We run in-house transport for factories and build our own kit. Next up is a low driverless vehicle that finds its own way, drives under a loaded trolley, lifts it and takes it where it's wanted. We'd build about 24 a year. It has to carry 1,000 kg. The trolleys have a flat plate underneath, 190 mm above the floor, with 700 mm clear between their wheels. I want 10 mm to spare going in, the trolley at least 10 mm off the floor when lifted, and the lift done within 10 seconds. The load's centre can be 50 mm off the middle and 700 mm above the floor.

Top speed is 10 km/h on the empty runs. Loaded, a slow walk will do, but it must stop within 1 m. It should turn on the spot inside a 1 m circle. Floors are level concrete, dry and dusty, with dips and joints up to 4 mm. It must stop for obstacles and on contact, have stop buttons, and show its status on all four sides. The first sites keep people out of its aisles. Others don't, and they'd ask for ISO 3691-4, so tell me if we get there. It tops itself up at our floor docks, which have two sprung domed pads 80 mm apart and 11 mm high, with a 10 A charger for 48 V lithium packs.

Our technicians bring it by van, and the van's hoist takes 120 kg. They need to reach the battery and electronics on site without stripping the vehicle. Aim for 14,000 euros each in parts and shop time. We have our own fabrication and machine shop, and accounts with firms for moulding, casting, forging, gears, printing, rubber, springs, extrusions, plating, painting, plastics and circuit boards.

The designer's answer:

## A tonne under a 190 mm trolley

The trolley plate is 190 above the floor and needs 10 to spare, so nothing may stand above 180. I set the deck's top at 175. A 30 mm stroke uses up the 15 mm gap and then raises the trolley by 15.

The payload weighs 9,810 N. The hardest case is a loaded stop with the load off centre and high, because weight then moves onto one end. Every main part is sized for that.

A 600 mm square body passes between the trolley wheels and turns in 849 mm, its own diagonal. Two driven wheels on the middle line turn it on the spot. Steered wheels would add axes for nothing.

## Keeping the drive wheels pressed down

Two drive wheels and four castors on a rigid frame fail on a 4 mm dip, where the drive wheels hang. Sprung drive wheels are the usual cure. Stopping a tonne at 0.6 m/s² takes about 654 N at the tyres, so with a friction of 0.35 the springs must press with about 1,870 N. The empty vehicle weighs only about 880 N, so they would lift it off its castors.

So the payload does the pressing. Each side has two rockers on 16 mm pins, 144 ahead of and behind the axle. The front rocker carries the drive wheel and a castor. The rear one carries a castor and a finger that bears on the drive's side plate. Both pins load the drive wheel, wherever the load lies. A coil spring under each rear rocker keeps the finger down when the vehicle is empty.

The rockers swing 1.5 degrees wheel down and 2.5 wheel up, between collared posts. With the castor touching the floor 180 from the axle, that follows a dip of 180 x tan 1.5° = 4.7 mm.

The finger's face has a 60 mm radius and bears over 8 mm. At an estimated 1,450 N the contact pressure is about 330 MPa, so neither piece needs hardening.

## Driving and stopping

Each wheel has a 750 W servo motor, a 14:1 hub reducer and a 125 mm polyurethane tyre. Torque is 2.4 x 14 x 0.92 = 31 N m. At 6,000 rpm the wheel turns at 429 rpm, which is 10.1 km/h. Back to back, the two motors end 12 mm apart, and that sets the 362 mm track.

Loaded, I limit speed to 1 m/s. Two wheels at 31 N m give 992 N, which would slow about 1,090 kg at 0.91 m/s². That needs a tyre friction of up to 0.53, which dust may not allow, and under a load 75 off and over 800 high the trailing castors would begin to lift. So above the docking creep the controller holds loaded braking and starting to 0.6 m/s². The stop then takes 1 / (2 x 0.6) = 0.83 m and a friction of up to 0.35. It lasts about 1.7 s, so the torque is cut and the holding brakes close at standstill, or after 2 s.

The parts are sized for the full 0.91 m/s², which stops from the creep still use. During such a stop a load 50 off centre and 700 high acts as if it stood 50 + 612 x 0.91 / 9.81 = 107 mm from the middle. That is inside the pins at 144, so both pairs stay loaded. Each leading pin then takes about 4.3 kN of payload. The worst castor load is an estimated 4.3 kN, so I buy 500 kg castors.

## Lifting in 86 mm of height

Between the base plate and the lifting frame there are 86 mm. A scissor with 400 mm arms, folded to 80, would need 10 kN / tan 11.5° = 49 kN from its actuator. Four upright ball screws need only the 10 kN between them.

Four motors would also need four drives, four brakes and synchronising. One 200 W motor, a 40:1 worm gearbox and one chain round all four screws keep the deck level mechanically and suit the cost aim. The lifting force is 0.64 x 40 x 0.58 x 0.95 x 0.9 x 2π / 0.005, over 15 kN. The chain pulls about 390 N. At 6 mm/s the stroke takes 5 s.

In the worst stop the load acts just outside two of the screws, so these carry it all, about 5.2 kN each against 11 kN. Four hollow pillars with composite bushes take side loads and give the hard stops. Each nut bears on the frame through a 5 mm rubber pad, so a bending frame doesn't bend the screw. The frame is 20 mm S355 plate; its peak stress, estimated at 210 MPa, needs a load test, and its fatigue life has still to be worked out.

## A base plate that its wheels nearly cut in two

The drives drop out downward for service, so their wells leave only a 44 mm strip of the 12 mm base plate on each side. With 5.2 kN on a screw 48 mm from the pin, the strip sees about 175 N m at the well. Alone it would reach 175,000 / 1,056 = 166 MPa and bend far too much. A 12 x 20 bar welded under each side brings that to about 65 MPa and makes the strip nine times as stiff.

## Seeing, touching and showing

A slot runs round the skin and through its corners. Two scanners at opposite corners look out through it, 92 above the floor. Light panels behind it show status on every side.

The skin is in two bands that float on rubber buffers and rest against ball-plunger switches. At a docking creep of 0.1 m/s the vehicle needs 3 mm to trip a switch, 5 for reaction and 5.5 to stop, about 14 of the 25 mm of travel fore and aft. Where dust allows only 0.6 m/s², it needs 8.3 to stop, about 16 in all.

Stop buttons sit in the front and left sides. A safety radio's hand transmitter covers the others, and the case where a trolley hides the buttons. All of these feed a safety controller, which also watches wheel speed.

## Twenty-four a year

That number doesn't pay for casting patterns or moulds. The main frame and the rockers are laser-cut S355 plate and sawn bar, welded. This asks for flat outlines, tabs that locate the lugs, and bores finished after welding. Corner posts are sawn from extrusion; pillars and housings are turned from bar.

Deck, trays and brackets are aluminium, which saves weight for the hoist. Skin and light panels are laser-cut acrylic.

Motors, reducers, tyres, castors, screws, bearings, chain, sensors and controllers are bought. Against dust, the motors and reducers are sealed to IP65, the lift screws' bearings have seals, the nuts have wipers, and a belly cover shields the chain from below. The interface board lies bare on its tray and needs a protective coating, which isn't specified yet.

## Power and moving leads

A 51.2 V, 15 Ah lithium iron phosphate pack fits between the front castors. Two brass contacts under the front meet the dock's pads, and both are dead until a charger feeds them. They hang 6 above the floor, which clears a 4 mm joint by 2, and press the 11 mm pads in by 5. At 10 above the floor they would press by only 1 mm, which an uneven floor can use up. Their edges have a 6 mm radius, to ride onto pads that stand 5 mm in their way.

Each wheel motor is fed by six loose, finely stranded cores in one free bow, because a sheathed lead would bend too tightly on the short way to the rocker. The leads of the lifting frame's ultrasonic sensors have loops for the stroke. Leads that cross under the frame's middle bar are tied down on a bridge.

## Building it and opening it

The frame is welded, bored and coated first. Rockers, drives and castors follow, then the lift, electronics, skin, and last the lifting frame and deck. The pillars are tightened only when the frame has centred them.

For service the deck hinges up to 105 degrees on a gas spring, over the battery and electronics. A square electronics tray would catch under the lifting frame, so its rear corners are cut and its back edge is notched round the frame's guide. With four screws out and its leads unplugged, it moves 4 mm forward and lifts out through the frame's window. Four M10 threads in the lifting frame take eye bolts for the hoist. For a tyre change the belly cover comes off, and the whole drive slides 6.5 mm outward and drops through its well.

## Check against the brief

- **Payload 1,000 kg:** to be tested. The screws and castors have margin on paper, the frame so far only against yielding.
- **10 mm to spare under the trolley:** met, 15 mm.
- **700 mm between trolley wheels:** met, 601.5 mm over the controls.
- **Trolley 10 mm off the floor:** 15 mm before the frame, pads and tyres give; to be confirmed under load.
- **Lift within 10 s:** met, 5 s.
- **Load centre 50 off and 700 high:** met on paper. Beyond about 75 and 1,200 the trailing castors begin to lift, so loading needs discipline. From 800 up, a full-torque stop from the docking creep can lift them too, for about 0.1 s.
- **10 km/h empty:** met with new tyres, 10.1 at the motors' top speed; 2 mm less tyre diameter gives 9.9. Loaded speed is held to 1 m/s.
- **Loaded stop within 1 m:** 0.83 m plus about 0.05 for reaction, 0.88 m in all. When the scanners call the stop, their own response comes on top; it may take 0.11 s at most, which their data sheet has to confirm. It needs a tyre friction of up to about 0.35, which dust may not allow; to be tested on your floors.
- **Turning in 1 m:** met, 849 mm.
- **4 mm dips:** met with new tyres, 4.7 mm; missed on worn ones, as 2 mm less tyre diameter leaves 3.7. Limiter posts 0.5 mm longer would allow 1.8 degrees, which leaves 4.7 on the worn tyres, but how all six wheels then stand over the whole swing has to be worked out first.
- **Stopping for obstacles and on contact:** to be tested. The bumper's travel only covers the 0.1 m/s creep; at any higher speed the scanners must stop the vehicle before it touches.
- **Stop buttons:** met on two sides; the other two rely on the radio.
- **Status on four sides:** met, with a light panel behind the slot on each.
- **ISO 3691-4 for shared aisles:** missed. Safety-rated scanners are 80 or more across, and there are 40 mm between light panels and skin. The compact ones fitted have no safety rating, so people must be kept out. Rated ones, with the skin's 25 mm of travel, need a body at least 65 mm longer at each end; at 65 it still turns in 945 mm.
- **Dock:** to be tested. The contacts lie 80 apart and 6 above the floor, so they press the pads in by 5 mm, which leaves 1 mm in a 4 mm dip. The pads' travel and slope have to be checked. So does your charger's end voltage, as this pack needs 58.4 V.
- **Hoist limit 120 kg:** estimated at 90 kg, and it may come out some kilos heavier; to be weighed.
- **Service access:** met for the battery and the units on the electronics tray, and for the wheel drives, converter and bus block once that tray is lifted out. Missed for the lift drive and wireless unit, which lie under the lifting frame's edge and need that frame off. The wireless unit must move inside the frame's window, to a place still to be found. The gearbox and lift motor leave no room to move the lift drive, so it must tilt out over the motor, with a ball-ended key for its screws 4 mm under the frame's edge; that has to be tried.
- **14,000 euros:** not costed; quotes and shop hours have to be added up first. One lift motor, flat plate without tooling and catalogue drives serve it.

The model that follows doesn't have the longer limiter posts, the interface board's coating, the wireless unit's new place, a proven way out for the lift drive or the longer body. The posts, the coating, access to those two units, the frame's fatigue life, the costing and the check of the dock's pads and charger hold up its release; the longer body can wait for a site that shares its aisles.

design.py (build123d, millimetres) builds the pieces and their assembly, and ends with product, the parts list, where each made piece names the folder of its shop programs. Its other words: bodies: what moves as one, the first standing still; joins: how the copies of a body hold; joints: a tree, each at 0 in the pose drawn; stops: copies that meet at the end of a range; loops: pins that close a linkage; couples: gears, screws, belts and cables; followers: pushed along until they touch; rolls: how it runs on the floor; springs: their two ends; cables: drawn only; order: each copy with the way it comes from, and how far; show: about six seconds of the product at work; along: threaded on before the wire is fixed; slings: cloth or cord fast to two bodies; carries: the load of its use; yearly: how many are made in a year; spec: the ratings, loads, sizes and flows of such a product; drives: what moves each axis; tools: tool points with their payload. Part 1 of 4:

FILE: design.py
"""Low-profile lifting AGV for 1,000 kg: at each side a drive wheel and two castors on a pair of rockers, and a deck on four chained ball screws."""
import math

from build123d import *


# ---- Skin. The vehicle runs along x; sizes of one side are given for the side at -y.
SIDE = 600
HEIGHT = 175
PANEL_T = 5
WALL_Z, RIM_Z, RIM_W = 22, 147, 25
SLOT_LOW, SLOT_HIGH, STEP = 85, 119, 10
MIDDLE_DIP, CORNER_DIP = 65, (230, 262)
UPPER_SCREWS, LOWER_SCREWS, SUNK_HEAD = [(x, 141) for x in (-8, 8)], [(x, 31) for x in (-176, -8, 8, 176)], 6.8
INSIDE = SIDE / 2 - PANEL_T
CORE = 250
DIFFUSER_FROM, DIFFUSER_TO, DIFFUSER_Z, DIFFUSER_TOP = -246, 230, 54, 115
DIFFUSER_NOTCH = (-215, 64)  # way for leads and a scanner
DIFFUSER_STEP = (145, 108)  # finger room under the hinge rails' ears
POST, POST_AT, POST_CORE = 20, 240, 5
BALL_AT, BALL_D, BALL_CUP, BALL_CUP_H, BALL_FLANGE, BALL_PITCH, BALL_CLEAR = 280, 12, 18, 15, 24, 17, 2.5
DECK_X, DECK_FROM, DECK_TO, DECK_T, DECK_EDGE = 250, -232, 254, 8, 0.5
DECK_Z = HEIGHT - DECK_T
DECK_PINS = [(x, 247) for x in (-243, 243)]
DECK_PIN_D, DECK_PIN_L, DECK_PIN_DEEP = 4, 10, 5
RAIL, RAIL_L, RAIL_X, RAIL_Y, RAIL_CORE = 15, 90, 197, -247.5, 2.5
HINGE_PLATE_T, HINGE_PLATE_BACK, HINGE_PLATE_FRONT, HINGE_PLATE_CLIP = 5, 10, -13, (19, 6)
HINGE_L, HINGE_X, HINGE_Y, HINGE_Z, KNUCKLE_D, LEAF_T = 50, 216, -235.5, 170.5, 5, 1.5
HINGE_PITCH, LEAF_HOLE, DECK_OPEN = 34, 15, 105
RAIL_HOLES, LEAF_THREAD_X = [-HINGE_PITCH, HINGE_X - RAIL_X - HINGE_PITCH / 2], HINGE_X - RAIL_X + HINGE_PITCH / 2

# ---- Fasteners (ISO 273 medium clearance holes, coarse threads)
CLEAR = {3: 3.4, 4: 4.5, 5: 5.5, 6: 6.6, 8: 9, 10: 11}
PITCH = {3: 0.5, 4: 0.7, 5: 0.8, 6: 1, 8: 1.25, 10: 1.5, 12: 1.75}
CAP_HEAD = {3: (5.5, 2.5), 4: (7, 3), 5: (8.5, 4), 6: (10, 5), 8: (13, 6)}
BUTTON_HEAD = {3: (5.7, 1.65, 2), 4: (7.6, 2.2, 2.5), 5: (9.5, 2.75, 3), 6: (10.5, 3.3, 4), 10: (17.5, 5.5, 6)}
WASHER = {4: (4.3, 9, 0.8), 6: (6.4, 12, 1.6)}
SUNK_SCREW = {3: (6.72, 1.86, 2), 4: (8.96, 2.48, 2.5)}  # ISO 10642
LEAD_IN, TAB_PLAY = 0.5, 0.2
EDGE_BREAK = 0.3  # chamfer on the base plate, the lifting frame and both bands' trays, whose edges are drawn square
REAM_STOCK, DOWEL_PRESS = 0.2, 0.02  # dowel reamers are this much under size
BUSH_PRESS, END_PLAY = 0.05, 1  # wrapped bushes are sold this much over size; room for plate and weld under a circlip
SHEET_T, SHEET_R = 3, 4  # trays and brackets

# ---- Main frame
BASE, BASE_Z, BASE_T, BASE_FILLET = 258, 35, 12, 3
BASE_TOP = BASE_Z + BASE_T
TAB_W, TAB_TO, LIP_X, LIP_W, LIP_TO = 70, 284, 160, 34, 267  # the lips stop the bumper after 25 fore and aft, the tabs after 8 sideways
WELL_X, WHEEL_WELL_X, WHEEL_WELL_Y = 47, 64, (131, 214)  # each drive leaves downward with its wheel
BATTERY_WINDOW = (169, 58, 170)
BAR_T, BAR_H = 6, 20
SIDE_RAIL_L, SIDE_RAIL_T, SIDE_RAIL_Y, RIB_L, RIB_X = 440, 12, 248, 360, 69
CASTOR_X, CASTOR_Y, CASTOR_H, CASTOR_WINDOW = 195, 184, 85, 55
CASTOR_PLATE, CASTOR_PITCH, CASTOR_WHEEL_D, CASTOR_W, CASTOR_TRAIL, CASTOR_CROWN = 68, 52, 65, 48, 15, 1
SCANNER_EAR = (232, 269, 249, 283)
POST_THREAD, FOOT_H, FOOT_R, FOOT_COUNTERBORE_D, FOOT_COUNTERBORE = 19, BASE_Z - WALL_Z, 4, 11, 6.5
BELLY_T, BELLY_Z = 1.5, BASE_Z - BAR_H
BELLY_X, BELLY_Y, BELLY_TAIL, BELLY_WELL = 130, 241, (-215, -122, 70), (100, 82, 171)
BELLY_KEYHOLE = 8

# ---- Rockers and drive wheels
# The chassis stands on four pins. Each front rocker carries a drive wheel and a castor; each rear one a castor, and a sprung finger that bears on the drive.
# Both pins of a side thus load its drive wheel, wherever the load lies. The finger bears ahead of the axle, and so holds the front castor down against the drive's torque.
WHEEL_D, WHEEL_W, RIM_D, BAND_T = 125, 50, 105, 2
AXLE_Z = WHEEL_D / 2
PLATE_Y, PLATE_T, PLATE_TOP = 136, 10, 106
PLATE_OUT = PLATE_Y + PLATE_T
ARM_T, ARM_LOW, ARM_TOP, ARM_HALF, ARM_ARCH, ARM_NOSE, ARM_HUB = 20, 54, 123, 61, (42, 105), 205, 22.5
ARM_Y = PLATE_Y - ARM_T
ARM_SCREW_X, ARM_SCREW_Z, ARM_DOWEL_Z, ARM_DOWEL_D, ARM_DOWEL_L, ARM_DOWEL_HOLE = 51, (65, 95), 80, 8, 16, 8.1
REAR_ARM_Y, REAR_ARM_T, REAR_ARM_KNEE, REAR_ARM_HUMP, REAR_ARM_BACK = 138, 15, -66, (-30, -50, -75, 135), -104
FINGER_X, FINGER_R, FINGER_SLOPE, FINGER_TIP, FINGER_ROOT = 25, 60, 5.5, 12, 126
PIVOT_X, PIVOT_Z, PIVOT_D = 144, 87.5, 16
WHEEL_DROP, WHEEL_RISE = 1.5, 2.5  # degrees of a rocker: a dip of 4.7 under its wheel, and a bump of 7.9
PIVOT_BUSH_D, PIVOT_BUSH_L, PIVOT_BUSH_FLANGE, PIVOT_BUSH_T = 18, 11, 24, 1
BOSS, BOSS_L, REAR_BOSS_Y = 25, 94, 132
FRONT, REAR = 1, -1
HUBS = {FRONT: (ARM_Y, PLATE_Y + BOSS_L), REAR: (REAR_BOSS_Y, REAR_BOSS_Y + BOSS_L)}  # the faces that the bushes' flanges lie on
LUG_T, LUG_R, LUG_GAP, LUG_TOE, LUG_TAB = 10, 16, 1.5, 9, (-6, 16, 10)
LUG_Y = {end: (inner - LUG_GAP - LUG_T, outer + LUG_GAP) for end, (inner, outer) in HUBS.items()}
PIN_CLIP_T, PIN_GROOVE_W, PIN_END, PIN_GROOVE_D = 1, 1.1, 4, 15.2  # DIN 471
PIN_L = {end: outer + LUG_T - inner + END_PLAY + 2 * PIN_END for end, (inner, outer) in LUG_Y.items()}
SEAT_T, SEAT_EAR, SEAT_EDGE = 15, 14, 35
SEAT_X, SEAT_TOP = PIVOT_X + BOSS / 2, CASTOR_H + SEAT_T
DRIVE_MOTOR = dict(flange=80, pilot=70, pcd=90, screw=6, shaft=19, shaft_l=35, key=6, stator=78, brake=30, encoder=22)  # 750 W servo flange
LIFT_MOTOR = dict(flange=60, pilot=50, pcd=70, screw=5, shaft=14, shaft_l=30, key=5, stator=62, brake=28, encoder=20)  # 200 W servo flange
MOTOR_FLANGE_T, PILOT_H, MOTOR_PLUG = 8, 3, (16, 20)
DRIVE_RATIO, REDUCER_FLANGE, REDUCER_T, SPINDLE_D = 14, 84, 9, 58
HUB_Z, HUB_D, HUB_FLANGE_D, HUB_FLANGE_T, HUB_PCD, HUB_SCREWS = 10, 74, 98, 12, 88, 8
RIM_COUNTERBORE_D, RIM_COUNTERBORE = 9.5, 18
LIMITER_X, LIMITER_Y, LIMITER_HOLE, LIMITER_STEM, LIMITER_STEP, COLLAR_D, COLLAR_H = 232, 127, 16, 13, 19, 24, 5
SPRING_D, SPRING_WIRE, SPRING_FITTED, SPRING_FREE, SPRING_COILS = 26, 3, CASTOR_H - BASE_TOP, 45, 4
LIMITER_SHOULDER = round(SPRING_FITTED - (LIMITER_X - PIVOT_X + LIMITER_STEP / 2) * math.tan(math.radians(WHEEL_RISE)), 1)
LIMITER_L = round(SEAT_TOP - BASE_TOP + (LIMITER_X - PIVOT_X + COLLAR_D / 2) * math.tan(math.radians(WHEEL_DROP)), 1)

# ---- Lift
STROKE, LEAD, SCREW_D, SCREW_TOP = 30, 5, 20, 160
JACK_X, JACK_Y = 96, 200
JOURNAL_D, BEARING_D, BEARING_W = 15, 35, 11  # bearing 7202
HOUSING_D, HOUSING_FLOOR, HOUSING_PCD, SPIGOT_D, SPIGOT_H, HOUSING_HOLE = 58, 3, 48, 36, 2, 31
HOUSING_H = HOUSING_FLOOR + 2 * BEARING_W + 1
CAP_T, CAP_RECESS = 4, 29
BEARING_Z = BASE_TOP + HOUSING_FLOOR
NUT_D, NUT_L, NUT_FLANGE, NUT_FLANGE_T, NUT_FLATS, NUT_PCD = 36, 42, 58, 10, 44, 47  # DIN 69051 nut 20 x 5
FRAME_Z, FRAME_T, FRAME_STEP, FRAME_THREAD = 133, 20, 5, 12
FRAME_TOP = FRAME_Z + FRAME_T
STEP_Z = FRAME_TOP - FRAME_STEP  # the milled seats of the hinge rails and the gas spring
NUT_SEAT_T, NUT_SEAT_BORE, NUT_PAD_T, NUT_PIN_HOLE = 7, 24, 5, 7  # each nut rocks on its rubber pad as the frame bends
NUT_Z = FRAME_Z - NUT_PAD_T - NUT_SEAT_T
FRAME_X, FRAME_Y, FRAME_NOTCH, FRAME_WAIST, FRAME_BOSS, FRAME_BOSS_X = 246, 236, (190, 180), (66, 215), 22, 249
WINDOW_X, WINDOW_Y, WINDOW_CORNER = (28, 218), 168, (48, 40)
EAR_X, EAR_Y, EAR_STEP_Y = 212, -255, -238
EYE_BOLT_AT = (140, 190)  # M10 for DIN 580 eye bolts, which lift the vehicle with its deck open
GUIDE_X, GUIDE_Y, PILLAR_D, PILLAR_FOOT_D = 232, 228, 16, 22
SLEEVE_TOP, SLEEVE_D, SLEEVE_HEAD, SLEEVE_BORE = 161, 25, 34, 21  # the heads stay clear of the deck
SLEEVE_Z, SLEEVE_SEAT = 85, 17  # the sleeves are the upper band's stops, and reach through the top tray over the whole stroke
CLIP_T, CLIP_GROOVE_W, SLEEVE_GROOVE_D = 1.2, 1.3, 23.9  # DIN 471
GUIDE_BUSH_D, GUIDE_BUSH_L, STOP_DISC_D, STOP_DISC_T = 18, 12, 20, 5  # short bushes let the sleeves lean as the frame bends
PILLAR_TOP = SLEEVE_Z + SLEEVE_SEAT + STROKE
PAD_D, PAD_H, PAD_BORE, PAD_FLOOR = 24, DECK_Z - FRAME_TOP, 11, 7
SIDE_PAD, END_PAD, MIDDLE_PAD = (170, 205), (222, 158), (0, 100)  # none stands at the middle of a span
CHAIN_Z, CHAIN_PITCH, ROLLER_D, LINK_H, LINK_T, CHAIN_INSIDE = 26.5, 9.525, 6.35, 8.26, 1.3, 5.72  # ISO 606 06B-1
TEETH, TOOTH_W, SPROCKET_D, SPROCKET_HUB_D, SPROCKET_TOP = 15, 5.3, 49.3, 34, 44
SPROCKET_R = CHAIN_PITCH / 2 / math.sin(math.pi / TEETH)
KEY, KEY_L, KEY_Z, KEY_DEEP, SHAFT_THREAD = 5, 14, 34, 3, (16.5, 25)  # DIN 6885
LOCK_NUT_FLATS, LOCK_NUT_D, LOCK_NUT_H = 19, 22, 7
GEARBOX_X, GEARBOX_Y, GEARBOX_H, WORM_OFFSET, WORM_FACE, WORM_RATIO = -178, -55, 63, 30, 55, 40
GEARBOX_HOLES = [(x, y) for x in (-30, 49) for y in (-30, 30)]
IDLER_X, IDLER_SPAN, IDLER_W, IDLER_SPACER_D = -130, 52, 9, 20
TENSION_X, TENSION_TRAVEL, TENSION_SLOT = -142, 20, 12.2
T_NUT, T_NUT_NECK, T_NUT_H = 18, 11.7, 7  # DIN 508 for a slot of 12

# ---- Gas spring that holds the deck open against a webbing lanyard
STAY_L, STAY_ROD, STAY_TUBE, STAY_BODY, STAY_GUIDE, STAY_EYE, STAY_EYE_T, STAY_END = 365, 6, 15, 180, 12, 12, 6, 16  # size 6/15, stroke 150
STAY_BLOCK, STAY_BLOCK_Y, STAY_BLOCK_HOLES, STAY_PIN_Z = 15, (-7, 26), [(0, 9), (0, 21)], 2
SHOULDER_D, SHOULDER_L, SHOULDER_HEAD, SHOULDER_NECK, SHOULDER_THREAD = 6, 8, (10, 4.5, 3), 3.9, (-2.4, -9.5)  # ISO 7379
STAY_FACE_X, STAY_Z, STAY_DECK_Y = 45, STEP_Z + STAY_BLOCK / 2 + STAY_PIN_Z, -135
STAY_X, STAY_EYE_X = STAY_FACE_X - STAY_BLOCK / 2, STAY_FACE_X + 0.4 + STAY_EYE_T / 2
OPEN_EYE = Vector(0, HINGE_Y, HINGE_Z) + Vector(0, STAY_DECK_Y - HINGE_Y, STAY_Z - HINGE_Z).rotate(Axis.X, DECK_OPEN)
STAY_SPARE = 10  # stroke that is left when the lanyard comes taut
STAY_FRAME_Y = round(OPEN_EYE.Y + math.sqrt((STAY_L - STAY_SPARE) ** 2 - (OPEN_EYE.Z - STAY_Z) ** 2), 1)
STAY_LUG_Y = [STAY_FRAME_Y + y for y in STAY_BLOCK_Y]
LANYARD_W, LANYARD_T, LANYARD_X, LANYARD_Y, LANYARD_EYE, LANYARD_PITCH = 15, 1, -20.5, -38, 8, 14

# ---- Trays, sensors and electrics
TOP_TRAY_Z, TRAY_CORNER, TRAY_CORNER_R, TRAY_FLANGE_L, TRAY_RELIEF = 117, 294, 2, 480, 4
TOP_TRAY_TOP = TOP_TRAY_Z + SHEET_T
TOP_TRAY_OPENING, TOP_TRAY_GUSSET, TOP_TRAY_BAY, TOP_TRAY_STOP = 270, (218, 222), (140, 277), 248.5  # the opening keeps a finger's room to the lifting frame
TRAY_ARM_X, TRAY_ARM_Y, TRAY_ARM_W, TRAY_ARM_TIP = 47, 232, 20, 224
POST_CAP_D, POST_CAP_H, POST_CAP_BORE, POST_CAP_FLOOR = 19, 10, 13, 4
POST_L = TOP_TRAY_Z - POST_CAP_H - BASE_TOP
TIE_Y, TIE_SPAN, TIE_HOLE, TIE_W, TIE_T, TIE_BUNDLE = -275, 10, 4, 2.5, 1, 3.4
TIE_PLACES = [(1, -110), (1, 30), (1, 170), (2, -170), (2, -80), (2, 115)]  # side, and place along it
BRIDGE_X, BRIDGE_Y, BRIDGE_W, BRIDGE_Z, BRIDGE_SUNK = 57, -66, 38, 112, 9  # it carries every lead that crosses under the lifting frame's middle bar
BRIDGE_TOP, BRIDGE_POSTS = BRIDGE_Z + SHEET_T, [(side * 52, -72) for side in (1, -1)]
BRIDGE_TIE_X, BRIDGE_TIE_W, BRIDGE_NOTCH, MAIN_LEAD_D = 36, 3.6, (5, 1), 7
BUMPER_OPENING, BUMPER_TOP = (277, 266), 62
BUFFER = dict(d=15, h=30, plate=1.5, thread=4, stud=10, deep=5)
BUFFER_X, BUFFER_Y, BUFFER_Z = 205, 276, WALL_Z + SHEET_T
HANGER_T, HANGER_Z, HANGER_END, SPACER_D = 5, BUFFER_Z + BUFFER["h"], 7, 8
SWITCH_D, SWITCH_HOLE, SWITCH_NUT, PLUNGER_D, PLUNGER_L, SWITCH_L = 8, 8.5, (13, 4), 5, 8, 38
DIMPLE_D, DIMPLE_HOLE = 8, 3.4  # a 90 degree countersink in a tray, in which a switch's plunger rests
PLUNGER_SUNK = round(DIMPLE_D / 2 - (math.sqrt(2) - 1) * PLUNGER_D / 2, 2)
LOWER_SWITCHES, TONGUE_W, TONGUE_X = [(238, 100), (-238, 26)], 24, 208
UPPER_SWITCH, SWITCH_ARM, SWITCH_PLATE, SWITCH_PITCH = (-70, 241), (108, 230.5), (38, 15), 28  # the arm covers its plunger wherever the band is pushed or turned
BUFFER_POST_L, SWITCH_POST_L = TOP_TRAY_Z - BUFFER["h"] - BASE_TOP, 50
CHANNEL_L, CHANNEL_W, CHANNEL_H, CHANNEL_FOOT, CHANNEL_FOOT_T = 430, 10, 18, 9, 2
CHANNEL_HOLES = [(side * LIP_X + x, -10) for side in (1, -1) for x in (-10, 10)]
CHANNEL_Y = -CORE - PANEL_T / 2
LED_W, LED_T, LED_Z = 6, 2, 50
SCANNER_AT, SCANNER_CASE, SCANNER_H, SCANNER_D, SCANNER_TOP = (258, 259), (-35, 11, -8, 24), 16, 23, 50
SCANNER_HOLES, SCANNER_THREAD = [(-19, 17), (4, -1)], 10
SONAR_X, SONAR_Y, SONAR_SIZE, SONAR_PITCH = 235, -50, (22, 34, 12), 25
PANEL_D, PANEL_HOLE, PANEL_THREAD, PANEL_BODY, PANEL_NUT = 16, 16.2, 14, 22, (19, 3)  # IEC 60947-5-1 panel hole
STOPS, STOP_Z, STOP_HEAD, STOP_H, STOP_SUNK, STOP_KEY = {1: -162, 2: 162}, 92, 40, 21, 1, (1.7, 9.7)  # side, and place along it; the heads lie behind the skin
STOP_ANGLE, STOP_BRACKET_L, STOP_SCREW_X, STOP_SCREW_Z = (40, 20), 64, 26, 9
STOP_BACK = SIDE / 2 - STOP_SUNK - STOP_H - SHEET_T
STOP_BAY, STOP_WINDOW = (96, 64), (86, 75)  # width and lower edge of the cut in the lower band, and in the diffuser
START_X, SOUNDER_X, WALL_CONTROL_Z, WALL_CONTROL_RING, FLANGE_HOLE = 100, 65, 135.5, 1.5, 16.5  # places along the left side
CONTROL_X, CONTROL_Y, CONTROL_Z, CONTROL_PITCH, CONTROL_WINDOW = 247, -84, 98, 24, 22
CONTROL_BRACKET_W, CONTROL_BRACKET_FOOT, CONTROL_BRACKET_H, CONTROL_HOLES = 44, 26, 64, [(x, -20) for x in (-14, 14)]
LIMIT_Y, LIMIT_Z, LIMIT_D, LIMIT_HOLE, LIMIT_L, LIMIT_TIP = -26, (88, 112), 8, 8.5, 30, -13.5
LIMIT_BRACKET_W, LIMIT_BRACKET_FOOT, LIMIT_BRACKET_H, LIMIT_HOLES = 24, 30, 81, [(x, -23) for x in (-6, 6)]
BATTERY_X, BATTERY_SIZE, BATTERY_PLAY, BATTERY_PAD_T, DOWEL_D, DOWEL_L = 134, (148, 192, 108), 0.7, 6, 6, 24
BATTERY_TERMINALS = [(y, BRIDGE_TOP + MAIN_LEAD_D / 2 - BASE_TOP) for y in (-66, -52)]
BATTERY_SOCKETS = [(-86, 10), (86, 10), (-88, 26), (-72, 26)]  # the dock's two poles, the key, the second charge inlet
BATTERY_KEY = (-34, 40)  # a recess in the pack takes the fifth dowel one way round only
STRAP_X, STRAP_W, STRAP_INSIDE, STRAP_H, STRAP_FOOT, STRAP_HOLE = 105, 26, 97, 112, 115, 109.5  # the pad is squeezed by a third
CONTACT_X, CONTACT_Y, CONTACT_Z, CONTACT_D, CONTACT_H, CONTACT_STUD, CONTACT_THREAD, CONTACT_R = 232, 40, 6, 26, 24, 36, 19, 6
INSULATOR_D, INSULATOR_BORE, INSULATOR_HOLE, INSULATOR_WASHER_D, INSULATOR_WASHER_T = 30, 8.2, 14, 20, 3
TERMINAL_D, TERMINAL_T, TERMINAL_L, TERMINAL_SLEEVE = 15, 1, 27.2, (6.7, 13.5)
SHELF_X, SHELF_Y, SHELF_Z, SHELF_T = (-216, -106), 167, 117, 5
SHELF_BAY, SHELF_EAR, SHELF_NOTCH, SHELF_CLIP = (-46, 46), (-97, 80), (-205, -72, 24), (50, 42)
SHELF_TOP = SHELF_Z + SHELF_T
SHELF_POSTS = [(-202, -108), (-199, 8), (-118, -161), (-118, 161)]
BOARD_AT, BOARD_SIZE, BOARD_T, BOARD_LIFT, BOARD_PITCH, BOARD_HOLE_D = (-158, -40), (96, 84), 1.6, 6, (86, 74), 3.2
BOARD_PLUGS = dict(supply=(41, -25), safety=(41, -10), computer=(41, 7), front_sonar=(41, 23), lights=(-41, -23), low=(-41, -7), high=(-41, 8), rear_sonar=(-41, 23))
EAR_T, EAR_L = 5, 9
# Boxes with a screw ear at each end: length, width and height of the case, and each copy's x, y, z and turn
DUCT_X = -90
SERVO_DRIVE = ((54, 46, 32), [(DUCT_X, 101, BASE_TOP, 90), (DUCT_X, -101, BASE_TOP, 90), (-222, 76, BASE_TOP, 90)])
CONVERTER = ((50, 46, 28), [(-83, 39, BASE_TOP, 0)])
BUS_BLOCK = ((54, 44, 22), [(DUCT_X, -24, BASE_TOP, 90)])
WIRELESS = ((36, 24, 24), [(-232, -84, BASE_TOP, 90)])
FUSE = ((44, 30, 20), [(-148, -140, SHELF_TOP, 0)])
PRECHARGE = ((44, 24, 22), [(-141, 144, SHELF_TOP, 0)])
RADIO = ((40, 44, 22), [(247, 262, TOP_TRAY_TOP, 0)])
CONTACTOR = ((63, 37, 28), [(-155, -104, SHELF_TOP, 0)])
SAFETY = ((99, 115, 22.5), [(-156, 72, SHELF_TOP, 0)])
COMPUTER = ((70, 50, 30), [(-72, 0, SHELF_TOP, 90)])
PLUG_H, DRIVE_PLUGS, BUS_PLUGS, SOCKET = 6, (15, 12), (18, 12), (3, 10, 7)
SAFETY_SOCKETS, SAFETY_SOCKET = [(aside, z) for z in (10, 18) for aside in range(-22, 51, 9)], (3, 7, 6)  # all in the end that looks away from the lifting frame


# ---- Patterns
def corners(x, y):
    return [(x, y), (-x, y), (-x, -y), (x, -y)]


def shifted(points, x, y):
    return [(x + u, y + v) for u, v in points]


def turned(points, quarters):
    """Points of the side at -y, carried round to other sides."""
    return [[(x, y), (-y, x), (-x, -y), (y, -x)][k] for k in quarters for x, y in points]


def both_sides(*points):
    """Points of the left side, then the same on the right."""
    return [(x, side * y) for side in (1, -1) for x, y in points]


def on_circle(pcd, angles):
    return [(pcd / 2 * math.cos(math.radians(a)), pcd / 2 * math.sin(math.radians(a))) for a in angles]


def ears(unit):
    (length, _, _), places = unit
    return [p for x, y, _, turn in places for p in shifted(on_circle(length + EAR_L, (turn, turn + 180)), x, y)]


ALL_SIDES, DIAGONALS = range(4), (45, 135, 225, 315)
JACKS = corners(JACK_X, JACK_Y)
GUIDES = [(GUIDE_X, 0), (0, GUIDE_Y), (-GUIDE_X, 0), (0, -GUIDE_Y)]
PADS = [*corners(*SIDE_PAD), *corners(*END_PAD), *both_sides(MIDDLE_PAD)]
POSTS = corners(POST_AT, POST_AT)
CASTORS = corners(CASTOR_X, CASTOR_Y)
CASTOR_HOLES = corners(CASTOR_PITCH / 2, CASTOR_PITCH / 2)
BALL_HOLES = corners(BALL_PITCH / 2, BALL_PITCH / 2)
OUTER_BALL_HOLES = [p for at in corners(BALL_AT, BALL_AT) for p in shifted(BALL_HOLES, *at)]
HOUSING_HOLES = on_circle(HOUSING_PCD, DIAGONALS)
NUT_HOLES, NUT_SEAT_HOLES = on_circle(NUT_PCD, DIAGONALS), on_circle(NUT_PCD, (0, 180))
HUB_HOLES = on_circle(HUB_PCD, [360 / HUB_SCREWS * (k + 0.5) for k in range(HUB_SCREWS)])
DRIVE_HOLES, LIFT_MOTOR_HOLES = on_circle(DRIVE_MOTOR["pcd"], DIAGONALS), on_circle(LIFT_MOTOR["pcd"], DIAGONALS)
ARM_HOLES = [(side * ARM_SCREW_X, z) for z in ARM_SCREW_Z for side in (1, -1)]
ARM_DOWELS = [(side * ARM_SCREW_X, ARM_DOWEL_Z) for side in (1, -1)]
LIMITERS = [p for end in HUBS for p in both_sides((end * LIMITER_X, LIMITER_Y))]
BELLY_POSTS = [*corners(100, 125), *corners(25, 234), (-200, 60), (-188, -112)]
BUFFERS, TOP_BUFFERS, UPPER_SWITCHES = corners(BUFFER_X, BUFFER_Y), both_sides((TRAY_ARM_X, TRAY_ARM_Y)), both_sides(UPPER_SWITCH)
SWITCH_HOLES = on_circle(SWITCH_PITCH, (0, 180))
SWITCH_POSTS = both_sides(*shifted(SWITCH_HOLES, *UPPER_SWITCH))
STOP_SCREWS = [p for k, x in STOPS.items() for p in turned([(x + side * STOP_SCREW_X, -STOP_BACK - STOP_SCREW_Z) for side in (1, -1)], [k])]
CHANNEL_SCREWS, HANGER_SCREWS = (turned(shifted(CHANNEL_HOLES, 0, CHANNEL_Y), quarters) for quarters in ((1, 3), (0, 2)))
TIE_HOLES = [p for k, x in TIE_PLACES for p in turned([(x, TIE_Y - TIE_SPAN / 2 - TIE_T)], [k])]
CONTROL_SCREWS = shifted(turned(CONTROL_HOLES, [3]), CONTROL_X, CONTROL_Y)
SCANNER_SCREWS = turned(shifted(SCANNER_HOLES, *SCANNER_AT), (0, 2))
SONAR_SCREWS = [(end * SONAR_X, SONAR_Y + side * SONAR_PITCH / 2) for end in (1, -1) for side in (1, -1)]
LIMIT_SCREWS = shifted(LIMIT_HOLES, -GUIDE_X, LIMIT_Y)
STRAP_SCREWS = [(STRAP_X, side * STRAP_HOLE) for side in (1, -1)]
DOWELS = shifted([*corners((BATTERY_SIZE[0] + DOWEL_D) / 2 + BATTERY_PLAY, 60), BATTERY_KEY], BATTERY_X, 0)
CONTACTS = [(CONTACT_X, side * CONTACT_Y) for side in (1, -1)]
HOUSING_SCREWS = [p for at in JACKS for p in shifted(HOUSING_HOLES, *at)]
FRAME_SCREWS = [p for at in JACKS for p in shifted(NUT_SEAT_HOLES, *at)]
GEARBOX_SCREWS = shifted(GEARBOX_HOLES, GEARBOX_X, GEARBOX_Y)
BASE_EARS = [p for unit in (SERVO_DRIVE, CONVERTER, BUS_BLOCK, WIRELESS) for p in ears(unit)]
SHELF_EARS = [p for unit in (FUSE, CONTACTOR, PRECHARGE, SAFETY, COMPUTER) for p in ears(unit)]
BOARD_HOLES = corners(BOARD_PITCH[0] / 2, BOARD_PITCH[1] / 2)
BOARD_POSTS = shifted(BOARD_HOLES, *BOARD_AT)
RAIL_SCREWS = [(side * (RAIL_X + x), RAIL_Y) for side in (1, -1) for x in RAIL_HOLES]
LEAF_SCREWS = [(side * HINGE_X + k * HINGE_PITCH / 2, HINGE_Y + LEAF_HOLE) for side in (1, -1) for k in (-1, 0, 1)]
IDLER = (IDLER_X, GEARBOX_Y + IDLER_SPAN)
TENSIONER_Y = GEARBOX_Y - IDLER_SPAN
BASE_TAPPED = {
    3: SWITCH_POSTS,
    4: [*BASE_EARS, *SHELF_POSTS, *BELLY_POSTS, *BRIDGE_POSTS, *TOP_BUFFERS, *CHANNEL_SCREWS, *HANGER_SCREWS, *LIMIT_SCREWS, *CONTROL_SCREWS],
    5: [*HOUSING_SCREWS, *STRAP_SCREWS],
    6: GEARBOX_SCREWS,
    8: GUIDES + LIMITERS,
    10: [IDLER],
}
BASE_BORES = [*JACKS, (GEARBOX_X, GEARBOX_Y)]
STAY_ON_FRAME, STAY_ON_DECK = ([(STAY_X, pin + way * y) for _, y in STAY_BLOCK_HOLES] for pin, way in ((STAY_FRAME_Y, 1), (STAY_DECK_Y, -1)))
LANYARD_EYES = [(LANYARD_X, LANYARD_Y + k * LANYARD_PITCH) for k in (0, 1)]
FRAME_TAPPED, STEP_TAPPED = {3: SONAR_SCREWS, 4: LANYARD_EYES, 6: PADS}, {3: RAIL_SCREWS, 4: STAY_ON_FRAME}
EYE_BOLTS = corners(*EYE_BOLT_AT)
DECK_TAPPED, DECK_THREAD, DECK_DRILLED = {3: LEAF_SCREWS, 4: STAY_ON_DECK + LANYARD_EYES}, 6.1, 7.2


# ---- The chain's way: anticlockwise round the four screws and the gearbox, with an idler on each side of the gearbox
def chain_way(tensioner_x):
    """For each sprocket: its centre, its side (1 inside the loop), the heading that arrives, the wrap, and the straight run that leaves."""
    wheels = [(JACKS[0], 1), (JACKS[1], 1), (IDLER, -1), ((GEARBOX_X, GEARBOX_Y), 1), ((tensioner_x, TENSIONER_Y), -1), (JACKS[2], 1), (JACKS[3], 1)]
    runs = []
    for (a, p), (b, q) in zip(wheels, wheels[1:] + wheels[:1]):
        span, offset = math.dist(a, b), (q - p) * SPROCKET_R
        runs.append((math.atan2(b[1] - a[1], b[0] - a[0]) - math.asin(offset / span), math.sqrt(span**2 - offset**2)))
    return [(at, side, runs[k - 1][0], side * (runs[k][0] - runs[k - 1][0]) % math.tau, runs[k][1]) for k, (at, side) in enumerate(wheels)]


def chain_length(tensioner_x):
    return sum(wrap * TEETH / math.tau + run / CHAIN_PITCH for *_, wrap, run in chain_way(tensioner_x))


LINKS = 2 * round(chain_length(TENSION_X) / 2)
TENSIONER_X = min((TENSION_X + k / 10 for k in range(-5 * TENSION_TRAVEL, 5 * TENSION_TRAVEL)), key=lambda x: abs(chain_length(x) - LINKS))


def chain_pins():
    """Where the chain's pins lie, and for each sprocket's centre the angle of a pin that it holds."""
    pins, phase, ahead = [], {}, 0
    for at, side, heading, wrap, run in chain_way(TENSIONER_X):
        centre, start, seated = Vector(at), math.degrees(heading) - 90 * side, wrap * TEETH / math.tau
        phase[at] = start + side * ahead * 360 / TEETH
        while ahead < seated + run / CHAIN_PITCH:
            spoke = Vector(1, 0).rotate(Axis.Z, start + side * min(ahead, seated) * 360 / TEETH)
            pins.append(centre + spoke * SPROCKET_R + spoke.rotate(Axis.Z, 90 * side) * max(ahead - seated, 0) * CHAIN_PITCH)
            ahead += 1
        ahead -= seated + run / CHAIN_PITCH
    return pins[:LINKS], phase


CHAIN_PINS, PHASE = chain_pins()


# ---- Sketches and features that many pieces share
def outline(points, plane=Plane.XY):
    """A polygon; a corner's third value is its radius."""
    with BuildSketch(plane) as sketch:
        Polygon(*[p[:2] for p in points], align=None)
        for x, y, radius in [p for p in points if len(p) == 3]:
            fillet(sketch.vertices().sort_by_distance((x, y, 0))[0], radius)
    return sketch.sketch


def chamfered(points):
    """A turned section's corners (radius, z); a corner's third value is its chamfer."""
    out = []
    for before, p, after in zip(points[-1:] + points[:-1], points, points[1:] + points[:1]):
        for q in (before, after) if len(p) == 3 else (None,):
            out.append(p if q is None else tuple(p[i] + (q[i] - p[i]) * p[2] / math.dist(p[:2], q[:2]) for i in (0, 1)))
    return out


def section(points):
    return outline(chamfered(points), Plane.XZ)


def ring(bore, d, length, edge=0.5, z=0):
    return [(bore / 2, z), (d / 2, z, edge), (d / 2, z + length, edge), (bore / 2, z + length)]


def mirrored(half):
    """A whole outline from its half at +x."""
    return half + [(-p[0], *p[1:]) for p in half[::-1]]


def rounds(points, d, z0, z1, mode=Mode.ADD):
    with Locations(*[(x, y, (z0 + z1) / 2) for x, y in points]):
        Cylinder(d / 2, abs(z1 - z0), mode=mode)


def holes(points, d, z0, z1):
    rounds(points, d, z0, z1, Mode.SUBTRACT)


def lead_ins(points, d, z, way=1):
    """A chamfer at each bore's mouth, in a face that looks up (way 1) or down."""
    with Locations(*[facing((x, y, z), (0, 0, way)) for x, y in points]):
        Cone(d / 2, d / 2 + LEAD_IN, LEAD_IN, align=DOWN, mode=Mode.SUBTRACT)


def block(x0, x1, y0, y1, z0, z1, mode=Mode.ADD):
    with Locations(((x0 + x1) / 2, (y0 + y1) / 2, (z0 + z1) / 2)):
        Box(abs(x1 - x0), abs(y1 - y0), abs(z1 - z0), mode=mode)


def cross_holes(places, d, depth):
    """Holes that run along +z of each place."""
    with Locations(*places):
        Cylinder(d / 2, depth, align=UP, mode=Mode.SUBTRACT)


def tap_drill(d):
    return {8: 6.8}.get(d, round(d - PITCH[d], 1))


def facing(point, way, x_dir=None):
    """A place whose +z points that way."""
    return Plane(point, x_dir=x_dir or ((0, 0, 1) if way[2] == 0 else (1, 0, 0)), z_dir=way).location


def angle_section(foot, leg):
    """A bent L with its outer corner at the origin, the foot along -x and the leg along +y."""
    return [(0, 0, SHEET_R + SHEET_T), (0, leg), (-SHEET_T, leg), (-SHEET_T, SHEET_T, SHEET_R), (-foot, SHEET_T), (-foot, 0)]


def slot_profile(size, mouth, room, lip, floor, core):
    """An extruded square profile with a T-slot in each face."""
    half = size / 2
    with BuildSketch() as profile:
        RectangleRounded(size, size, 1)
        with PolarLocations(0, 4, start_angle=0):
            Polygon(*mirrored([(mouth / 2, half), (mouth / 2, half - lip), (room / 2, half - lip), (room / 2, floor + (room - mouth) / 2), (mouth / 2, floor)])[::-1], align=None, mode=Mode.SUBTRACT)
        Circle(core / 2, mode=Mode.SUBTRACT)
    return profile.sketch


UP, DOWN, AXIS = (Align.CENTER, Align.CENTER, Align.MIN), (Align.CENTER, Align.CENTER, Align.MAX), [(0, 0)]
POST_PROFILE = (POST, 6, 12, 2, 4, POST_CORE)  # 20 series, slot 6
RAIL_PROFILE = (RAIL, 3.4, 5.7, 1.1, 3.2, RAIL_CORE)  # 15 series, slot 3.4


# ---- Skin
def slot_edge(z, length):
    """The stepped edge of the light slot, from +x to -x."""
    start, end = CORNER_DIP
    return mirrored([(length / 2, z), (end + STEP, z), (end, z - STEP), (start, z - STEP), (start - STEP, z), (MIDDLE_DIP + STEP, z), (MIDDLE_DIP, z - STEP)])


def make_wall_strip(length, straight_z, slot_z, screws=(), controls=(), stop_x=None):
    """Its outer face looks up."""
    with BuildPart() as strip:
        extrude(outline([(-length / 2, straight_z), (length / 2, straight_z), *slot_edge(slot_z, length)]), PANEL_T, dir=(0, 0, 1))
        for x, z in screws:
            with Locations((x, z, PANEL_T)):
                CounterSinkHole(CLEAR[3] / 2, SUNK_HEAD / 2, counter_sink_angle=90)
        for x in controls:
            holes([(x, WALL_CONTROL_Z)], PANEL_HOLE, 0, PANEL_T)
        if stop_x:  # a hand's room round a stop button
            width, low = STOP_BAY
            bay = mirrored([(width / 2 - STEP, low), (width / 2, low + STEP), (width / 2, slot_z)])
            extrude(outline(shifted(bay, stop_x, 0)), PANEL_T, dir=(0, 0, 1), mode=Mode.SUBTRACT)
    return strip.part


def make_lower_end_strip():
    return make_wall_strip(SIDE, WALL_Z, SLOT_LOW)


def make_lower_side_strip():
    return make_wall_strip(2 * INSIDE, WALL_Z, SLOT_LOW, LOWER_SCREWS)


def make_upper_end_strip():
    return make_wall_strip(SIDE, RIM_Z, SLOT_HIGH)


def make_upper_side_strip():
    return make_wall_strip(2 * INSIDE, RIM_Z, SLOT_HIGH, UPPER_SCREWS)


def make_lower_front_strip():
    return make_wall_strip(SIDE, WALL_Z, SLOT_LOW, stop_x=STOPS[1])


def make_lower_left_strip():
    return make_wall_strip(2 * INSIDE, WALL_Z, SLOT_LOW, LOWER_SCREWS, stop_x=STOPS[2])


def make_upper_left_strip():
    return make_wall_strip(2 * INSIDE, RIM_Z, SLOT_HIGH, UPPER_SCREWS, (START_X, SOUNDER_X))


def make_rim_end_strip():
    with BuildPart() as strip:
        Box(SIDE, RIM_W, PANEL_T, align=UP)
    return strip.part


def make_rim_side_strip():
    with BuildPart() as strip:
        Box(SIDE - 2 * RIM_W, RIM_W, PANEL_T, align=UP)
    return strip.part


def make_diffuser():
    """Light-guide sheet: it carries the light up from its lower edge, and a white film on its back throws it outward."""
    with BuildPart() as diffuser:
        block(DIFFUSER_FROM, DIFFUSER_TO, DIFFUSER_Z, DIFFUSER_TOP, 0, PANEL_T)
        block(DIFFUSER_FROM, DIFFUSER_NOTCH[0], DIFFUSER_Z, DIFFUSER_NOTCH[1], 0, PANEL_T, Mode.SUBTRACT)
    return diffuser.part


def stop_window(k):
    """Room for a stop button as the upper band gives"""
    width, low = STOP_WINDOW
    extrude(outline([(STOPS[k] + x, *rest) for x, *rest in mirrored([(width / 2, low, 6), (width / 2, DIFFUSER_TOP)])]), PANEL_T, dir=(0, 0, 1), mode=Mode.SUBTRACT)


def make_button_diffuser():
    with BuildPart() as diffuser:
        add(make_diffuser())
        stop_window(1)
        with BuildSketch():  # way for the key and the socket
            with Locations((CONTROL_Y, CONTROL_Z)):
                SlotCenterToCenter(CONTROL_PITCH, CONTROL_WINDOW)
        extrude(amount=PANEL_T, mode=Mode.SUBTRACT)
    return diffuser.part


def make_left_diffuser():
    with BuildPart() as diffuser:
        add(make_diffuser())
        stop_window(2)
    return diffuser.part


def make_hinge_diffuser():
    start, top = DIFFUSER_STEP
    with BuildPart() as diffuser:
        add(make_diffuser())
        for side in (1, -1):
            block(side * start, side * CORE, top, DIFFUSER_TOP, 0, PANEL_T, Mode.SUBTRACT)
    return diffuser.part


def make_corner_post():
    with BuildPart() as post:
        extrude(slot_profile(*POST_PROFILE), POST_L)
        holes(AXIS, 6, 0, POST_THREAD)
        holes(AXIS, 6, POST_L - POST_THREAD, POST_L)
    return post.part


def deck_blank():
    return outline(mirrored([(DECK_X, DECK_FROM, 2), (DECK_X, DECK_TO, 2)]))


def make_deck():
    with BuildPart() as deck:
        extrude(deck_blank(), DECK_T)
        chamfer(deck.edges().filter_by(Axis.Z, reverse=True), DECK_EDGE)
        for d, points in DECK_TAPPED.items():  # blind from below
            holes(points, d, 0, DECK_THREAD)
            holes(points, tap_drill(d), 0, DECK_DRILLED)
        holes(DECK_PINS, DECK_PIN_D - DOWEL_PRESS, 0, DECK_PIN_DEEP)
        holes(DECK_PINS, DECK_PIN_D - REAM_STOCK, 0, DECK_PIN_DEEP + 1)
    return deck.part


def make_hinge_rail():
    with BuildPart() as rail:
        extrude(Plane.YZ * slot_profile(*RAIL_PROFILE), RAIL_L / 2, both=True)
        holes([(x, 0) for x in RAIL_HOLES], CLEAR[3], -RAIL / 2, RAIL / 2)
    return rail.part


def make_hinge_plate():
    along, back = HINGE_PLATE_CLIP
    with BuildPart() as plate:
        extrude(outline(mirrored([(RAIL_L / 2 - along, HINGE_PLATE_FRONT), (RAIL_L / 2, HINGE_PLATE_FRONT + back), (RAIL_L / 2, HINGE_PLATE_BACK)])), HINGE_PLATE_T)
        holes([(x, 0) for x in RAIL_HOLES], CLEAR[3], 0, HINGE_PLATE_T)
        holes([(LEAF_THREAD_X, 0)], 3, 0, HINGE_PLATE_T)
    return plate.part


def make_fixed_leaf():
    """The pin lies along x through the origin."""
    r = KNUCKLE_D / 2
    with BuildPart() as leaf:
        Cylinder(r, HINGE_L, rotation=(0, 90, 0))
        block(-HINGE_L / 2, HINGE_L / 2, -19, 0, -r, LEAF_T - r)
        Box(30, 2 * r + 1, 2 * r + 1, mode=Mode.SUBTRACT)
        Cylinder(r / 2, HINGE_L, rotation=(0, 90, 0))
        holes([(side * HINGE_PITCH / 2, RAIL_Y - HINGE_Y) for side in (1, -1)], CLEAR[3], -r, r)
    return leaf.part


def make_moving_leaf():
    """Cranked to pass under the deck."""
    edge, under = DECK_FROM - HINGE_Y, DECK_Z - HINGE_Z
    with BuildPart() as leaf:
        Cylinder(KNUCKLE_D / 2, 29.8, rotation=(0, 90, 0))
        block(-14.9, 14.9, edge - LEAF_T - 0.3, edge, under - LEAF_T, 1)
        block(-HINGE_L / 2, HINGE_L / 2, edge - LEAF_T, 21, under - LEAF_T, under)
        Cylinder(KNUCKLE_D / 4 + 0.03, HINGE_L, rotation=(0, 90, 0), mode=Mode.SUBTRACT)
        holes([(k * HINGE_PITCH / 2, LEAF_HOLE) for k in (-1, 0, 1)], CLEAR[3], under - LEAF_T, under)
    return leaf.part


def make_ball_cup():
    """The flange's upper face lies on z = 0."""
    with BuildPart() as cup:
        with BuildSketch():
            RectangleRounded(BALL_FLANGE, BALL_FLANGE, 2)
        extrude(amount=-2)
        Cylinder(BALL_CUP / 2, BALL_CUP_H, align=DOWN)
        fillet(cup.edges().sort_by(Axis.Z)[0], 1.5)
        with Locations((0, 0, BALL_CLEAR + BALL_D / 2 - WALL_Z)):
            Sphere(BALL_D / 2 + 0.03, mode=Mode.SUBTRACT)
        holes(BALL_HOLES, CLEAR[3], -2, 0)
    return cup.part


def make_ball():
    with BuildPart() as ball:
        Sphere(BALL_D / 2)
    return ball.part


# ---- Main frame
def base_plate_blank():
    """What the laser cuts."""
    with BuildSketch() as blank:
        RectangleRounded(2 * BASE, 2 * BASE, 6)
        RectangleRounded(TAB_W, 2 * TAB_TO, 4)
        with PolarLocations(LIP_X, 4):
            RectangleRounded(LIP_W, 2 * LIP_TO, 2)
        back, front, inner, outer = SCANNER_EAR
        with PolarLocations(0, 2):
            add(outline([(back, inner), (front, inner, 2), (front, outer, 4), (back, outer, 4)]))
        Rectangle(2 * WELL_X, 2 * WHEEL_WELL_Y[1] - 20, mode=Mode.SUBTRACT)
        with Locations(*[(0, side * sum(WHEEL_WELL_Y) / 2) for side in (1, -1)]):
            RectangleRounded(2 * WHEEL_WELL_X, WHEEL_WELL_Y[1] - WHEEL_WELL_Y[0], 6, mode=Mode.SUBTRACT)
        on_arcs = blank.edges().filter_by(GeomType.CIRCLE).vertices()
        fillet([v for v in blank.vertices() if v not in on_arcs], BASE_FILLET)  # the roots of tabs, lips and ears, and the corners of the wells
        with Locations(*CASTORS):
            Circle(CASTOR_WINDOW, mode=Mode.SUBTRACT)
        with Locations(*both_sides(*[(end * (PIVOT_X + LUG_TAB[0]), y + LUG_T / 2) for end in HUBS for y in LUG_Y[end]])):
            Rectangle(LUG_TAB[1] + TAB_PLAY, LUG_T + TAB_PLAY, mode=Mode.SUBTRACT)
        with Locations((BATTERY_WINDOW[0], 0)):
            RectangleRounded(*BATTERY_WINDOW[1:], 12, mode=Mode.SUBTRACT)
        with Locations((TENSION_X, TENSIONER_Y)):
            RectangleRounded(TENSION_TRAVEL + T_NUT + 2, TENSION_SLOT, 1, mode=Mode.SUBTRACT)
        with Locations(*CONTACTS):
            Circle(INSULATOR_HOLE / 2, mode=Mode.SUBTRACT)
    return blank.sketch


def make_base_plate():
    with BuildPart() as plate:
        extrude(base_plate_blank(), BASE_T)
        holes(BASE_BORES, SPIGOT_D, 0, BASE_T)
        lead_ins(BASE_BORES, SPIGOT_D, BASE_T)
        holes(POSTS, CLEAR[6], 0, BASE_T)
        holes(SCANNER_SCREWS, CLEAR[4], 0, BASE_T)
        holes(LOWER_SWITCHES, SWITCH_HOLE, 0, BASE_T)
        holes(DOWELS, DOWEL_D - DOWEL_PRESS, 0, BASE_T)
        for d, points in BASE_TAPPED.items():
            holes(points, d, 0, BASE_T)
    return plate.part


def make_side_rail():
    with BuildPart() as rail:
        Box(SIDE_RAIL_L, SIDE_RAIL_T, BAR_H)
    return rail.part


def make_cross_rib():
    with BuildPart() as rib:
        Box(RIB_L, BAR_T, BAR_H)
    return rib.part


def make_hinge_lug():
    """The pin's axis is z. The tab stands in a slot of the base plate."""
    foot, (tab_x, tab_w, tab_l) = BASE_TOP - PIVOT_Z, LUG_TAB
    with BuildPart() as lug:
        Cylinder(LUG_R, LUG_T, align=UP)
        block(-LUG_R, LUG_TOE, foot, 0, 0, LUG_T)
        block(tab_x - tab_w / 2, tab_x + tab_w / 2, foot - tab_l, foot, 0, LUG_T)
        holes(AXIS, PIVOT_D, 0, LUG_T)
    return lug.part

def make_foot_block():
    with BuildPart() as foot:
        Box(BALL_FLANGE, BALL_FLANGE, FOOT_H, align=DOWN)
        fillet(foot.edges().filter_by(Axis.Z), FOOT_R)
        holes(AXIS, CLEAR[6], -FOOT_H, 0)
        holes(AXIS, FOOT_COUNTERBORE_D, -FOOT_COUNTERBORE, 0)
        holes(BALL_HOLES, 3, -FOOT_H, 0)
    return foot.part


def make_belly_cover():
    tail, right, left = BELLY_TAIL
    with BuildPart() as cover:
        extrude(outline([(BELLY_X, -BELLY_Y, 8), (BELLY_X, BELLY_Y, 8), (-BELLY_X, BELLY_Y, 8), (-BELLY_X, left, 4), (tail, left, 8), (tail, right, 8), (-BELLY_X, right, 4), (-BELLY_X, -BELLY_Y, 8)]), BELLY_T)
        with BuildSketch():
            with Locations(*[(0, side * BELLY_WELL[2]) for side in (1, -1)]):
                RectangleRounded(*BELLY_WELL[:2], 4)
            with Locations((TENSION_X, TENSIONER_Y)):  # the chain is set through it
                SlotCenterToCenter(TENSION_TRAVEL, BELLY_KEYHOLE)
        extrude(amount=BELLY_T, mode=Mode.SUBTRACT)
        holes(BELLY_POSTS, CLEAR[4], 0, BELLY_T)
    return cover.part


def make_castor_plate():
    """The castor's pieces stand on the floor, z = 0, and swivel about z."""
    with BuildPart() as plate:
        with BuildSketch(Plane.XY.offset(CASTOR_H)):
            RectangleRounded(CASTOR_PLATE, CASTOR_PLATE, 6)
        extrude(amount=-10)
        rounds(AXIS, 30, 70, 75)
        rounds(AXIS, 40, 67, 70)
        holes(CASTOR_HOLES, 8, CASTOR_H - 10, CASTOR_H)
    return plate.part


def make_castor_fork():
    axle = (-CASTOR_TRAIL, CASTOR_WHEEL_D / 2)
    with BuildPart() as fork:
        rounds(AXIS, 62, 66.5, 74.95)
        extrude(outline([(-30, 66.9), (axle[0] - 14, axle[1] - 14, 12), (axle[0] + 10, axle[1] - 14, 12), (28, 66.9)], Plane.XZ), 5, both=True)
        holes(AXIS, 30.06, 70, 75)
        holes(AXIS, 40.2, 66.9, 70.05)
        with Locations((axle[0], 0, axle[1])):
            Cylinder(7.53, 12, rotation=(90, 0, 0), mode=Mode.SUBTRACT)
    return fork.part


def make_castor_wheels():
    r, half = CASTOR_WHEEL_D / 2, CASTOR_W / 2
    side = [(0, half - 2), (20, half - 2), (22, half), (r - CASTOR_CROWN, half, 1), (r, half - 6), (r, 12), (r - CASTOR_CROWN, 6, 1), (12, 6), (12, 5.1), (7.5, 5.1)]
    with BuildPart() as wheels:
        revolve(section(side + [(p[0], -p[1], *p[2:]) for p in side[::-1]]), Axis.Z)
    return wheels.part


# ---- Rockers and drive wheels
SIDE_PLATE = mirrored([(46, 19, 8), (46, ARM_LOW, 4), (ARM_HALF, ARM_LOW, 6), (ARM_HALF, PLATE_TOP, 6)])
ROCKER_ARM = [  # it arches over the motor, and its nose lies along the castor's seat
    (-ARM_HALF, ARM_LOW, 6), (-ARM_ARCH[0], ARM_LOW, 3), (-ARM_ARCH[0], ARM_ARCH[1], 4), (*ARM_ARCH, 4), (ARM_ARCH[0], ARM_LOW, 3), (ARM_HALF, ARM_LOW, 20),
    (SEAT_X, PIVOT_Z - ARM_HUB, 20), (ARM_NOSE, CASTOR_H - 3, 4), (ARM_NOSE, SEAT_TOP + 3, 4), (SEAT_X, PIVOT_Z + ARM_HUB), (ARM_HALF, ARM_TOP, 30), (-ARM_HALF, ARM_TOP, 6),
]
CASTOR_SEAT = [  # it butts against the boss, and its ear rides on the limiter
    (SEAT_X, PLATE_Y), (ARM_NOSE + 5, PLATE_Y, 4), (LIMITER_X - SEAT_EAR, LIMITER_Y - SEAT_EAR, 8), (LIMITER_X + SEAT_EAR, LIMITER_Y - SEAT_EAR, 10), (LIMITER_X + SEAT_EAR, LIMITER_Y + SEAT_EAR, 10),
    (CASTOR_X + SEAT_EDGE, CASTOR_Y - SEAT_EDGE, 4), (CASTOR_X + SEAT_EDGE, CASTOR_Y + SEAT_EDGE, 6), (SEAT_X, CASTOR_Y + SEAT_EDGE),
]
WHEEL_RIM = [(HUB_FLANGE_D / 2 + 0.5, 0, 0.5), (RIM_D / 2, 0, 1), (RIM_D / 2, WHEEL_W, 0.5), (HUB_D / 2, WHEEL_W, 0.5), (HUB_D / 2, HUB_FLANGE_T, 0.8), (HUB_FLANGE_D / 2 + 0.5, HUB_FLANGE_T)]
LIMITER_COLLAR = ring(8.5, COLLAR_D, COLLAR_H, 0.3)
LIMITER_POST = [(4.25, 0), (LIMITER_STEP / 2, 0, 0.5), (LIMITER_STEP / 2, LIMITER_SHOULDER, 0.3), (LIMITER_STEM / 2, LIMITER_SHOULDER), (LIMITER_STEM / 2, LIMITER_L, 0.5), (4.25, LIMITER_L)]


def make_side_plate():
    """Drawn in side view: y is the height above the floor. It carries motor, reducer and wheel as one module; the rear rocker's finger bears on its top edge."""
    with BuildPart() as plate:
        extrude(outline(SIDE_PLATE), PLATE_T)
        holes([(0, AXLE_Z)], DRIVE_MOTOR["pilot"], 0, PLATE_T)
        lead_ins([(0, AXLE_Z)], DRIVE_MOTOR["pilot"], PLATE_T)
        lead_ins([(0, AXLE_Z)], DRIVE_MOTOR["pilot"], 0, -1)
        holes(shifted(DRIVE_HOLES, 0, AXLE_Z), CLEAR[6], 0, PLATE_T)
        holes(ARM_HOLES, 8, 0, PLATE_T)
        holes(ARM_DOWELS, ARM_DOWEL_D - DOWEL_PRESS, 0, PLATE_T)
    return plate.part


def make_rocker_arm():
    """Drawn in side view."""
    with BuildPart() as arm:
        extrude(outline(ROCKER_ARM), ARM_T)
        holes([(PIVOT_X, PIVOT_Z)], PIVOT_BUSH_D, 0, ARM_T)
        lead_ins([(PIVOT_X, PIVOT_Z)], PIVOT_BUSH_D, ARM_T)
        lead_ins([(PIVOT_X, PIVOT_Z)], PIVOT_BUSH_D, 0, -1)
        holes(ARM_HOLES, CLEAR[8], 0, ARM_T)
        holes(ARM_DOWELS, ARM_DOWEL_HOLE, 0, ARM_T)
    return arm.part


def make_rear_arm():
    """Drawn in side view. Its jaws are welded over the boss; its finger passes under the lifting frame and rocks on the side plate, greased, at under 350 MPa."""
    slope, (under_frame, hump_front, hump_back, hump_top) = math.radians(FINGER_SLOPE), REAR_ARM_HUMP
    apex, root, jaw = PLATE_TOP - FINGER_R * (1 / math.cos(slope) - 1), (BOSS + TAB_PLAY) / 2 - PIVOT_X, (BOSS + TAB_PLAY) / 2
    low, high = PIVOT_Z - ARM_HUB, PIVOT_Z + ARM_HUB
    tip = FINGER_X + FINGER_TIP
    finger = [(tip, ARM_TOP, 6), (tip, apex + FINGER_TIP * math.tan(slope), 2), (FINGER_X, apex, FINGER_R), (REAR_ARM_KNEE, apex + (FINGER_X - REAR_ARM_KNEE) * math.tan(slope), 16)]
    jaws = [(BOSS - PIVOT_X, low, 15), (-SEAT_X, low, 3), (-SEAT_X, PIVOT_Z - jaw), (root, PIVOT_Z - jaw), (root, PIVOT_Z + jaw), (-SEAT_X, PIVOT_Z + jaw), (-SEAT_X, high, 3)]
    back = [(REAR_ARM_BACK, high, 10), (hump_back, hump_top, 15), (hump_front, hump_top, 15), (under_frame, FINGER_ROOT, 15)]
    with BuildPart() as arm:
        extrude(outline((finger + jaws + back)[::-1]), REAR_ARM_T, dir=(0, 0, 1))
    return arm.part


def make_castor_seat():
    """Drawn from above, as it lies at the front left."""
    with BuildPart() as seat:
        extrude(outline(CASTOR_SEAT), SEAT_T)
        holes(shifted(CASTOR_HOLES, CASTOR_X, CASTOR_Y), CLEAR[8], 0, SEAT_T)
        holes(LIMITERS[:1], LIMITER_HOLE, 0, SEAT_T)
    return seat.part


def make_pivot_boss():
    with BuildPart() as boss:
        Box(BOSS, BOSS, BOSS_L, align=UP)
        holes(AXIS, PIVOT_BUSH_D, 0, BOSS_L)
        lead_ins(AXIS, PIVOT_BUSH_D, BOSS_L)
        lead_ins(AXIS, PIVOT_BUSH_D, 0, -1)
    return boss.part


def pin_section(end):
    r, groove, length = PIVOT_D / 2 - 0.01, PIN_GROOVE_D / 2, PIN_L[end]
    half = [(0, 0), (r, 0, 0.8), (r, PIN_END - PIN_GROOVE_W), (groove, PIN_END - PIN_GROOVE_W), (groove, PIN_END), (r, PIN_END)]
    return half + [(p[0], length - p[1], *p[2:]) for p in half[::-1]]


def make_hinge_pin(end=FRONT):
    with BuildPart() as pin:
        revolve(section(pin_section(end)), Axis.Z)
    return pin.part


def make_rear_hinge_pin():
    return make_hinge_pin(REAR)


def make_pivot_bush():
    with BuildPart() as bush:
        rounds(AXIS, PIVOT_BUSH_D + BUSH_PRESS, -PIVOT_BUSH_L, 0)
        rounds(AXIS, PIVOT_BUSH_FLANGE, 0, PIVOT_BUSH_T)
        holes(AXIS, PIVOT_D + 0.04, -PIVOT_BUSH_L, PIVOT_BUSH_T)
    return bush.part
